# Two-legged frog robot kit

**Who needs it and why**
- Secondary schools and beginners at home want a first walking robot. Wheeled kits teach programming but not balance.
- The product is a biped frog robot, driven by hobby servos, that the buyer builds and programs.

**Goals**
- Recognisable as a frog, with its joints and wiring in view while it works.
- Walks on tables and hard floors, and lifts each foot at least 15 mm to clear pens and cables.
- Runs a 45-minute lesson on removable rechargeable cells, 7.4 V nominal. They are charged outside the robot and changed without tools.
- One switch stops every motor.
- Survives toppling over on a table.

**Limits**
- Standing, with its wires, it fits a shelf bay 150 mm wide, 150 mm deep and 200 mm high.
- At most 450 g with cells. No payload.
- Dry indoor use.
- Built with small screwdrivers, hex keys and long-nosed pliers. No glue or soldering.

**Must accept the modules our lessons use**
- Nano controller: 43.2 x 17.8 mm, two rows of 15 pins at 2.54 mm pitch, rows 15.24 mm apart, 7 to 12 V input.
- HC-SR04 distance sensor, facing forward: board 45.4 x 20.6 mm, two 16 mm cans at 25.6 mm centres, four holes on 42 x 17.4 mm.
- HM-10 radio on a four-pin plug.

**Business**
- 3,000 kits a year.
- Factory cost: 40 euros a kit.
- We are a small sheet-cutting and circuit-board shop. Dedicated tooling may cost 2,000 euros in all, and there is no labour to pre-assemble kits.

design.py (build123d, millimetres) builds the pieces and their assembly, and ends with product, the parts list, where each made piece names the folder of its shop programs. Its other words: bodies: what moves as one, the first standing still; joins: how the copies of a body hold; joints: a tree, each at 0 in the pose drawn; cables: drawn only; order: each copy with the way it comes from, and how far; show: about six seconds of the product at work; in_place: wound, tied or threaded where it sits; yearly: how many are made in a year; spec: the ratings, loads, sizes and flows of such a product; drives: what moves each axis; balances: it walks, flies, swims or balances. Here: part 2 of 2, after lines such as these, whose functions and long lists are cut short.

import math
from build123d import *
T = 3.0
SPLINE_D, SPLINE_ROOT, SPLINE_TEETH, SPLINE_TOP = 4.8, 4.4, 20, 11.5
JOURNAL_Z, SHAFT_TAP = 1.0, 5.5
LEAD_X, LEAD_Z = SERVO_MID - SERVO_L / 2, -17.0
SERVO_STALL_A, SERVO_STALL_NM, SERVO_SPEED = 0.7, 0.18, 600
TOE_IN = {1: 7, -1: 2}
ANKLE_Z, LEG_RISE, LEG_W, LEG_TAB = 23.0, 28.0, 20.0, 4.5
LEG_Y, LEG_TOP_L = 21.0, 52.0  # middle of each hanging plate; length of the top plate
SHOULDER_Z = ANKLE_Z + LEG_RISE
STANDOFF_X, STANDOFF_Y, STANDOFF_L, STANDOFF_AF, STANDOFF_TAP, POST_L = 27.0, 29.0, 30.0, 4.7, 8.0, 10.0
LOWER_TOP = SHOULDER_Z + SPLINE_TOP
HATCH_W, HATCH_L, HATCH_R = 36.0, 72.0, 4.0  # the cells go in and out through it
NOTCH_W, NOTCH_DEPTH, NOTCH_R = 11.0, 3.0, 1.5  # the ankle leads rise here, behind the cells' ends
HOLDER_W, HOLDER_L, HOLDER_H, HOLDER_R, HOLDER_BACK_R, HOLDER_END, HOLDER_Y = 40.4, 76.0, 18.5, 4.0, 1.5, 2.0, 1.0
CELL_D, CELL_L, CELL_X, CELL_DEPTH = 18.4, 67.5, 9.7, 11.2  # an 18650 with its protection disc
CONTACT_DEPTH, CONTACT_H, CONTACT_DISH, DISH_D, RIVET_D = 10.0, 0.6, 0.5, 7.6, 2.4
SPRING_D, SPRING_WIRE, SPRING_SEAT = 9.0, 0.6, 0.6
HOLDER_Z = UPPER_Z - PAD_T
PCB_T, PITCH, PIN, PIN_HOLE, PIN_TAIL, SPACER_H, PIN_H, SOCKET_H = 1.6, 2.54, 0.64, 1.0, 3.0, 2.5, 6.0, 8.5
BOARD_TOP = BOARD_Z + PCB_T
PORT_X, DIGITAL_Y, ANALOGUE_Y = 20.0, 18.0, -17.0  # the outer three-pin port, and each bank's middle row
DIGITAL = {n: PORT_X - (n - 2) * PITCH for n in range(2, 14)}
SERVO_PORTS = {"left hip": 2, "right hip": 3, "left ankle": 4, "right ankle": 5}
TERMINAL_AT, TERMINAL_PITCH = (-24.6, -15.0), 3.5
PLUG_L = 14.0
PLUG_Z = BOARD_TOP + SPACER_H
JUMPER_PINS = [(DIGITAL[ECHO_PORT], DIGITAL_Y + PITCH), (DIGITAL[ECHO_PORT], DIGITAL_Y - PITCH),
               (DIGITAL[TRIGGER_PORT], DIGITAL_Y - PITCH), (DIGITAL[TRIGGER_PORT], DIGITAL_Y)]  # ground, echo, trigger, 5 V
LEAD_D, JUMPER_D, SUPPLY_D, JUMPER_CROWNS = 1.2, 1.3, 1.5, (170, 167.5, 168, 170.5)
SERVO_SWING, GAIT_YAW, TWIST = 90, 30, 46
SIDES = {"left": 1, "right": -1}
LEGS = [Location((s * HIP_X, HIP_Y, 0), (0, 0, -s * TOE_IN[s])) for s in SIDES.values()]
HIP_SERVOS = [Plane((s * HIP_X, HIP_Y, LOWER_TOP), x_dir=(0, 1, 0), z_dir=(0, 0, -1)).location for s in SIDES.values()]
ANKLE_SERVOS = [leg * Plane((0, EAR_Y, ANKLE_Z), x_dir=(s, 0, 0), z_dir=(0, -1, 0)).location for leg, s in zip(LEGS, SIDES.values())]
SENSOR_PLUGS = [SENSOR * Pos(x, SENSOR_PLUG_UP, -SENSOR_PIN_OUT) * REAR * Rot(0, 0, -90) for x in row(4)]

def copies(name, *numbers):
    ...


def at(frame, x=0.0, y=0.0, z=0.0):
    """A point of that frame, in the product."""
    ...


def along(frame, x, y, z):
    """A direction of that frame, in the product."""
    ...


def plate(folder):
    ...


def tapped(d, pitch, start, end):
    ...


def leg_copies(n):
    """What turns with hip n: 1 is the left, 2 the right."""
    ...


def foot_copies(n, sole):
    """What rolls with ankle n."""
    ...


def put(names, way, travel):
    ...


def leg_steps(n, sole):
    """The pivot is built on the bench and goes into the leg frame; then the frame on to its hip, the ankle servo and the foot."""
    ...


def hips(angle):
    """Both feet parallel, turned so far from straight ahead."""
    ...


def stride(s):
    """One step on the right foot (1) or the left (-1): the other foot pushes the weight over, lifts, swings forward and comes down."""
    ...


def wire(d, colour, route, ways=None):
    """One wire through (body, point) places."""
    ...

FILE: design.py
def headings(route):
    """The direction at each place: straight out of both ends, and halfway between the stretches elsewhere."""
    points = [Vector(point) for _, point in route]
    legs = [(b - a).normalized() for a, b in zip(points, points[1:])]
    ways = [legs[0], *((a + b).normalized() for a, b in zip(legs, legs[1:])), legs[-1]]
    ways[1], ways[-2] = legs[0], legs[-1]
    return ways


def twisted(flats, ways, first, last, toward):
    """A ribbon's width at each place, twisted evenly between two places until it lies toward that direction."""
    angle = math.degrees(math.atan2(flats[last].cross(toward).dot(ways[last]), flats[last].dot(toward)))
    return [flat.rotate(Axis((0, 0, 0), heading), angle * min(max((k - first) / (last - first), 0), 1)) for k, (flat, heading) in enumerate(zip(flats, ways))]


def servo_lead(servo, body, joint, way, notch=None):
    """The three-wire ribbon from a servo's case, along its way, down into its plug; it lies flat in the deck at the point notch."""
    port = DIGITAL[SERVO_PORTS[joint]]
    route = [(body, at(servo, LEAD_X + out, 0, LEAD_Z)) for out in (0.4, -1.5)] + way
    route += [("body", (port, DIGITAL_Y, PLUG_Z + PLUG_L + up)) for up in (4, -2)]
    ways, flats = headings(route), [Vector(along(servo, 0, 1, 0))]
    for heading in ways[1:]:  # the ribbon lies flat round each bend
        flats.append((flats[-1] - heading * flats[-1].dot(heading)).normalized())
    first, last = route.index(("body", notch)) if notch else 1, len(route) - 2
    if notch:
        flats = twisted(flats, ways, 1, first - 1, Vector(math.copysign(1, flats[first - 1].X), 0, 0))
    if flats[-1].Y < 0:
        flats = [-flat for flat in flats]
    flats = twisted(flats, ways, first + bool(notch), last, Vector(BEHIND))
    spread = [flat * (PITCH if k > last else LEAD_D + 0.3 * (k == last)) for k, flat in enumerate(flats)]  # it fans out to the pitch of the plug
    return [wire(LEAD_D, colour, [(name, Vector(point) + side * step) for (name, point), step in zip(route, spread)], ways)
            for side, colour in ((-1, ORANGE), (0, RED), (1, BROWN))]


def on_body(*points):
    return [("body", point) for point in points]


def jumper(k, colour):
    """Arches from pin k of the sensor back to its port."""
    (x0, y0, z0), (x1, y1) = at(SENSOR_PLUGS[k], z=PLUG_L), JUMPER_PINS[k]
    crown, z1 = JUMPER_CROWNS[k], PLUG_Z + PLUG_L
    return wire(JUMPER_D, colour, on_body((x0, y0, z0 - 2), (x0, y0, z0), (0.8 * x0 + 0.2 * x1, y0 + 5.5, crown - 4), (0.5 * x0 + 0.5 * x1, y0 + 18, crown),
                                          (0.2 * x0 + 0.8 * x1, y1 - 7, crown - 7), (x1, y1, z1 + 22), (x1, y1, z1 - 2)))


def supply_lead(colour, cell_x, pin, drop):
    """From the holder's rear end, round the robot's right side, into the terminal block."""
    end, z, y = HOLDER_Y + HOLDER_L / 2, HOLDER_Z - CONTACT_DEPTH, TERMINAL_AT[1] + pin * TERMINAL_PITCH / 2
    return wire(SUPPLY_D, colour, on_body((cell_x, end - HOLDER_END + SPRING_SEAT, z), (cell_x, end, z), (cell_x - 8, end + 8, z + 4 - 2 * drop), (-32, 41 + drop, 89 - 2 * drop), (-46, 26, 94 - drop),
                                          (-58, 12, 92 - drop), (-55, -3, 98 - drop), (-42, y + 3, 107 - drop), (-31, y, BOARD_TOP + 3), (TERMINAL_AT[0] - 3.5, y, BOARD_TOP + 3)))


BROWN, RED, ORANGE, YELLOW = "#4a2a18", "#d22a12", "#f08a10", "#f2c614"
ABOVE, BELOW, AHEAD, BEHIND = [0, 0, 1], [0, 0, -1], [0, -1, 0], [0, 1, 0]
FOUR = (1, 2, 3, 4)
LEFT_NOTCH, RIGHT_NOTCH = [(s * 2 * LEAD_D, HOLDER_Y + HATCH_L / 2 + NOTCH_DEPTH - LEAD_D, LOWER_TOP - T / 2) for s in SIDES.values()]
SERVO_UNIT = "MG90S metal-gear micro servo 4.8 to 6 V, 0.7 A stalled"
SENSOR_UNIT = "HC-SR04 ultrasonic sensor module 5 V 15 mA"
NANO_UNIT = "Arduino Nano CH340 controller module 7 to 12 V"
RADIO_UNIT = "HM-10 Bluetooth module 5 V 50 mA"
HOLDER_UNIT = "holder for two 18650 cells in series, with leads"

product = {
    "name": "Biped servo robot kit",
    "yearly": 3000,
    "pieces": {
        "Face plate": plate("face_plate"),
        "Upper deck": plate("upper_deck"),
        "Lower deck": plate("lower_deck"),
        "Holder pad": plate("holder_pad"),
        "Leg top plate": plate("leg_top_plate"),
        "Front leg plate": plate("front_leg_plate"),
        "Rear leg plate": plate("rear_leg_plate"),
        "Servo upright": plate("servo_upright"),
        "Pivot upright": plate("pivot_upright"),
        "Foot plate": plate("foot_plate"),
        "Left sole": plate("left_sole"),
        "Right sole": plate("right_sole"),
        "Carrier board": {"folder": "carrier_board", "material": "FR4", "finish": "black mask"},
        "Servo case": {"bought": SERVO_UNIT, "finish": "#2b2522 plastic", "material": "PC", "grams": 12.2},
        "Servo output": {"bought": SERVO_UNIT, "finish": "brass", "material": "brass", "grams": 1.2,
                         "threads": [tapped(2, 0.4, SPLINE_TOP, SPLINE_TOP - SHAFT_TAP)]},
        "Hip horn": {"bought": "two-arm micro servo horn, 20 teeth", "finish": "black plastic", "material": "PA6", "grams": 0.4},
        "Ankle horn": {"bought": "one-arm micro servo horn, 20 teeth", "finish": "black plastic", "material": "PA6", "grams": 0.3},
        "Sensor board": {"bought": SENSOR_UNIT, "finish": "#12305e plastic", "material": "FR4", "grams": 4.0},
        "Transducer": {"bought": SENSOR_UNIT, "finish": "aluminium", "material": "aluminium", "grams": 2.0},
        "Transducer mesh": {"bought": SENSOR_UNIT, "finish": "blackened steel", "material": "steel", "grams": 0.05},
        "Sensor crystal": {"bought": SENSOR_UNIT, "finish": "nickel", "material": "steel", "grams": 0.5},
        "Controller": {"bought": NANO_UNIT, "finish": "black plastic", "material": "FR4", "grams": 3.5},
        "Controller pin strip": {"bought": NANO_UNIT, "finish": "yellow plastic", "material": "brass", "grams": 1.0},
        "Controller USB socket": {"bought": NANO_UNIT, "finish": "nickel", "material": "steel", "grams": 0.8},
        "Controller programming header": {"bought": NANO_UNIT, "finish": "brass", "material": "brass", "grams": 0.4},
        "Radio": {"bought": RADIO_UNIT, "finish": "#3c6e9e plastic", "material": "FR4", "grams": 3.2},
        "Radio pin strip": {"bought": RADIO_UNIT, "finish": "yellow plastic", "material": "brass", "grams": 0.4},
        "Controller socket": {"bought": "socket strip 1 x 15, 2.54 mm, 3 A", "finish": "black plastic", "material": "brass", "grams": 1.2},
        "Radio socket": {"bought": "socket strip 1 x 4, 2.54 mm, 3 A", "finish": "yellow plastic", "material": "brass", "grams": 0.3},
        "Port header": {"bought": "pin header 1 x 3, 2.54 mm, 3 A", "finish": "black plastic", "material": "brass", "grams": 0.2},
        "Servo plug": {"bought": "JR servo plug, 3 ways, 3 A", "finish": "black plastic", "material": "PA6", "grams": 0.4},
        "Jumper plug": {"bought": "jumper wire plug, 1 way, 2.54 mm", "finish": "black plastic", "material": "PA6", "grams": 0.15},
        "Power switch": {"bought": "TL2230 push-on, push-off switch 7 x 7, two poles, 30 V 0.1 A", "finish": "white plastic", "material": "PA6", "grams": 0.6},
        "Pull ribbon": {"bought": "polyester ribbon 10 mm wide, 126 mm long", "finish": "black plastic", "material": "fabric", "grams": 0.1},
        "Cell holder": {"bought": HOLDER_UNIT, "finish": "black plastic", "material": "PP", "grams": 13},
        "Holder contact": {"bought": HOLDER_UNIT, "finish": "nickel", "material": "brass", "grams": 0.3},
        "Holder spring": {"bought": HOLDER_UNIT, "finish": "nickel", "material": "spring steel", "grams": 0.4},
        # Each cell is a steel can in a sleeve, with its own cut-out against short circuit and deep discharge; it is charged outside
        "Cell": {"bought": "protected 18650 lithium-ion cell 3.7 V 2200 mAh", "finish": "#5a3aa8 plastic", "material": "steel", "grams": 46},
        "Standoff": {"bought": "hexagon standoff M3 x 30, tapped at both ends", "finish": "brass", "material": "brass", "grams": 4.0,
                     "threads": [tapped(3, 0.5, 0, STANDOFF_TAP), tapped(3, 0.5, STANDOFF_L, STANDOFF_L - STANDOFF_TAP)]},
        "Post": {"bought": "hexagon standoff M3 x 10, tapped through", "finish": "brass", "material": "brass", "grams": 1.1,
                 "threads": [tapped(3, 0.5, 0, POST_L)]},
        "Pivot bush": {"bought": "round brass spacer 5 x 4, bore 3.2", "finish": "brass", "material": "brass", "grams": 0.4},
        # Screws that bear on acrylic are tightened to 70 or 80 N only: M3 with 0.05 N m, M2 with 0.03, and the M1.6 and tapping screws
        # with 0.02, a quarter of what strips a horn's arm. The horn screws have a locking patch.
        "Lower deck screw": {"bought": "ISO7380 M3x8", "finish": "zinc steel"},
        "Upper deck screw": {"bought": "ISO7380 M3x8", "finish": "zinc steel"},
        "Post screw": {"bought": "ISO7380 M3x8", "finish": "zinc steel"},
        "Board screw": {"bought": "ISO7380 M3x6", "finish": "zinc steel"},
        "Face screw": {"bought": "ISO7380 M3x10", "finish": "zinc steel"},
        "Leg screw": {"bought": "ISO7380 M3x10", "finish": "zinc steel"},
        "Pivot screw": {"bought": "ISO7380 M3x12", "finish": "zinc steel"},
        "Foot screw": {"bought": "ISO10642 M3x12", "finish": "zinc steel"},
        "Holder screw": {"bought": "ISO10642 M3x12", "finish": "zinc steel"},
        "Ear screw": {"bought": "ISO7045 M2x10"},
        "Horn screw": {"bought": "ISO7045 M2x5"},
        "Sensor screw": {"bought": "ISO7045 M1.6x10"},
        "Hip tapping screw": {"bought": "TAPPING 1.4x6"},
        "Ankle tapping screw": {"bought": "TAPPING 1.4x6"},
        "Face nut": {"bought": "ISO4032 M3"},
        "Leg nut": {"bought": "ISO4032 M3"},
        "Foot nut": {"bought": "ISO4032 M3"},
        "Holder nut": {"bought": "ISO4032 M3"},
        "Lock nut": {"bought": "ISO10511 M3"},
        "Ear nut": {"bought": "ISO4032 M2"},
        "Sensor nut": {"bought": "ISO4032 M1.6"},
        "Spacer nut": {"bought": "ISO4032 M1.6"},
    },
    "bodies": {
        "body": ["Lower deck-1"],
        "left leg": leg_copies(1),
        "right leg": leg_copies(2),
        "left foot": foot_copies(1, "Left sole-1"),
        "right foot": foot_copies(2, "Right sole-1"),
    },
    "joins": [
        *[[name, "Carrier board-1", "solder"] for name in [*copies("Controller socket", 1, 2), "Radio socket-1", "Power switch-1", *copies("Port header", *range(1, 7))]],
        # Pins are gripped by sprung contacts and pull out by hand
        *[[f"Controller pin strip-{n}", f"Controller socket-{n}", "press"] for n in (1, 2)],
        ["Radio pin strip-1", "Radio socket-1", "press"],
        *[[f"Servo plug-{n}", f"Port header-{n}", "press"] for n in FOUR],
        *[[f"Jumper plug-{n}", "Sensor board-1", "press"] for n in FOUR],
        *[[f"Jumper plug-{n}", f"Port header-{port}", "press"] for n, port in ((5, 6), (6, 6), (7, 5), (8, 5))],
        # The holder comes with its springs caught behind lips in their seats
        *[[f"Holder spring-{n}", "Cell holder-1", "press"] for n in (1, 2)],
        *[[f"Cell-{n}", "Cell holder-1", "snap"] for n in (1, 2)],
    ],
    # Each range is the servo's own 180 degrees about straight ahead and flat; the controller keeps the feet from meeting
    "joints": [
        *[{"name": f"{side} hip", "type": "hinge", "on": "body", "moves": f"{side} leg", "at": at(leg, z=SHOULDER_Z + T), "axis": ABOVE,
           "range": [s * TOE_IN[s] - SERVO_SWING, s * TOE_IN[s] + SERVO_SWING]} for (side, s), leg in zip(SIDES.items(), LEGS)],
        *[{"name": f"{side} ankle", "type": "hinge", "on": f"{side} leg", "moves": f"{side} foot", "at": at(leg, y=-LEG_Y, z=ANKLE_Z),
           "axis": along(leg, 0, 1, 0), "range": [-SERVO_SWING, SERVO_SWING]} for side, leg in zip(SIDES, LEGS)],
    ],
    # The servo is sold by its stall torque alone; half of that stands as its rating
    "drives": [{"joint": joint, "by": [f"Servo case-{n}", f"Servo output-{n}"], "rated": SERVO_STALL_NM / 2, "peak": SERVO_STALL_NM,
                "speed": SERVO_SPEED, "brake": False}
               for n, joint in enumerate(SERVO_PORTS, 1)],
    "balances": True,
    # Rails: two cells, 7.4 V and 2.2 A with all servos stalled -> red and black pair -> terminal block -> 2.6 A resettable fuse
    # -> transistor, worked by the power switch -> Nano and converter.
    # Servo rail 5 V 3 A from the converter: left hip D2, right hip D3, left ankle D4, right ankle D5, each 0.7 A stalled, by its
    # own three-wire lead (driver and potentiometer are in the servo); sensor 15 mA, trigger D6 and echo D7, by four jumpers.
    # All twenty three-pin ports, digital and analogue, have signal, servo rail and ground in that order; the lamp shows that rail.
    # Logic rail 5 V 0.2 A from the Nano: radio 50 mA on RX and TX, I2C. The power switch stops all drives.
    "cables": [
        *servo_lead(HIP_SERVOS[0], "body", "left hip", on_body(
            (31, -19, 82.5), (41, -16.5, 87), (48, -4, 89), (46, 14, 87), (36, 31, 79), (25, 42, 75), (15, 47, 85), (13, 47, 104), (16, 46, 124), (19.5, 36, 138), (20, 22, 135))),
        *servo_lead(HIP_SERVOS[1], "body", "right hip", on_body(
            (-31, -19, 82), (-41, -16, 85), (-48, 1, 82), (-43, 20, 76), (-32, 39, 75), (-19, 55, 83), (-14, 62, 106), (-11, 64, 131), (-1, 56, 151), (11, 37, 156), (17, 22, 143))),
        # The ankle leads hang below the cells' way out, and rise behind it in the hatch's notch
        *servo_lead(ANKLE_SERVOS[0], "left foot", "left ankle", [("left foot", (14.5, 2.5, 19)), *on_body(
            (7.5, 7, 7), (2.5, 17, 9), (2, 32, 24), (2.5, 39, 46), LEFT_NOTCH, (2.5, 40.5, 67), (3.5, 50, 77), (5, 53, 100), (7, 54, 120), (11, 44, 139), (14.5, 25, 139))], LEFT_NOTCH),
        *servo_lead(ANKLE_SERVOS[1], "right foot", "right ankle", [("right foot", (-13.5, 3, 26)), ("right leg", (-11.5, 11, 32)), *on_body(
            (-9.5, 25, 31), (-4.5, 37, 37), (-2.5, 39.5, 49), RIGHT_NOTCH, (-2.5, 40.5, 67), (-5, 51, 76), (-4, 54, 100), (-2, 52, 124), (3, 42, 147), (10, 25, 146))], RIGHT_NOTCH),
        *[jumper(k, colour) for k, colour in enumerate((BROWN, RED, ORANGE, YELLOW))],
        supply_lead(RED, CELL_X, 1, 2),
        supply_lead("black", -CELL_X, -1, 0),
        {"d": SPRING_WIRE, "finish": "nickel",  # links the cells in series
         "through": [["body", [x, HOLDER_Y + HOLDER_END - HOLDER_L / 2 + SPRING_WIRE / 2, HOLDER_Z - CONTACT_DEPTH], [1, 0, 0]] for x in (3 - CELL_X, CELL_X - 4.3)]},
    ],
    # Each servo is driven to its centre before its horn goes on, and the ear nuts are held with long-nosed pliers.
    # The pull ribbon lies slack until the cells go in, and a key passes it to hold the holder's screws.
    "order": [
        {"put": ["Lower deck-1"]},
        *[put([f"Servo case-{n}", f"Servo output-{n}"], ABOVE, 20) for n in (1, 2)],
        put(copies("Ear screw", *FOUR), BELOW, 15), put(copies("Ear nut", *FOUR), ABOVE, 25),
        put(copies("Standoff", *FOUR), ABOVE, 30), put(copies("Lower deck screw", *FOUR), BELOW, 15),
        {"group": "top", "steps": [{"put": ["Upper deck-1"]}, put(copies("Post", *FOUR), ABOVE, 10), put(copies("Post screw", *FOUR), BELOW, 10)]},
        put(["@top"], ABOVE, 20), put(copies("Upper deck screw", *FOUR), ABOVE, 25),
        {"group": "head", "steps": [
            {"put": ["Face plate-1"]}, put(copies("Sensor screw", *FOUR), AHEAD, 20), put(copies("Spacer nut", *FOUR), BEHIND, 15),
            put(["Sensor board-1", *copies("Transducer", 1, 2), *copies("Transducer mesh", 1, 2), "Sensor crystal-1"], BEHIND, 20),
            put(copies("Sensor nut", *FOUR), BEHIND, 15)]},
        put(["@head"], ABOVE, 20), put(["Face nut-1"], AHEAD, 15), put(["Face screw-1"], BELOW, 50),
        {"group": "pack", "steps": [
            {"put": ["Cell holder-1", *copies("Holder contact", 1, 2), *copies("Holder spring", 1, 2)]}, put(copies("Holder screw", 1, 2), BELOW, 30),
            {"put": ["Pull ribbon-1"], "in_place": "wound"}, put(["Holder pad-1"], ABOVE, 15)]},
        {"put": ["@pack"], "path": [[0, 0, -9], [0, -90, 0]]}, put(copies("Holder nut", 1, 2), ABOVE, 60),
        {"group": "carrier", "steps": [
            {"put": ["Carrier board-1"]}, put([*copies("Controller socket", 1, 2), "Radio socket-1", "Power switch-1"], ABOVE, 10),
            *[put([f"Port header-{n}"], ABOVE, 15) for n in range(1, 7)]]},
        {"put": ["@carrier"], "path": [[0, 0, 3], [0, 80, 0]]}, put(copies("Board screw", *FOUR), ABOVE, 50),
        put(["Controller-1", *copies("Controller pin strip", 1, 2), "Controller USB socket-1", "Controller programming header-1"], ABOVE, 50),
        *leg_steps(1, "Left sole-1"), *leg_steps(2, "Right sole-1"),
        *[put([f"Servo plug-{n}"], ABOVE, 40) for n in FOUR],
        *[put([f"Jumper plug-{n}"], ABOVE, 40) for n in range(1, 9)],
        put(["Radio-1", "Radio pin strip-1"], ABOVE, 40),
        *[{"put": [f"Cell-{n}"], "path": [[0, 0, -9], [-s * 3.6, 0, -5], [-s * 6, 0, -8], [0, 0, -8], [0, -90, 0]]} for n, s in ((1, 1), (2, -1))],
    ],
    "show": [
        *stride(-1), *stride(1), *stride(-1),
        {"move": hips(TWIST), "seconds": 0.5},
        {"move": hips(-TWIST), "seconds": 0.5},
        {"move": {"left hip": 0, "right hip": 0}, "seconds": 0.3},
    ],
    "spec": {"grams": 375, "volts": 7.4},
}
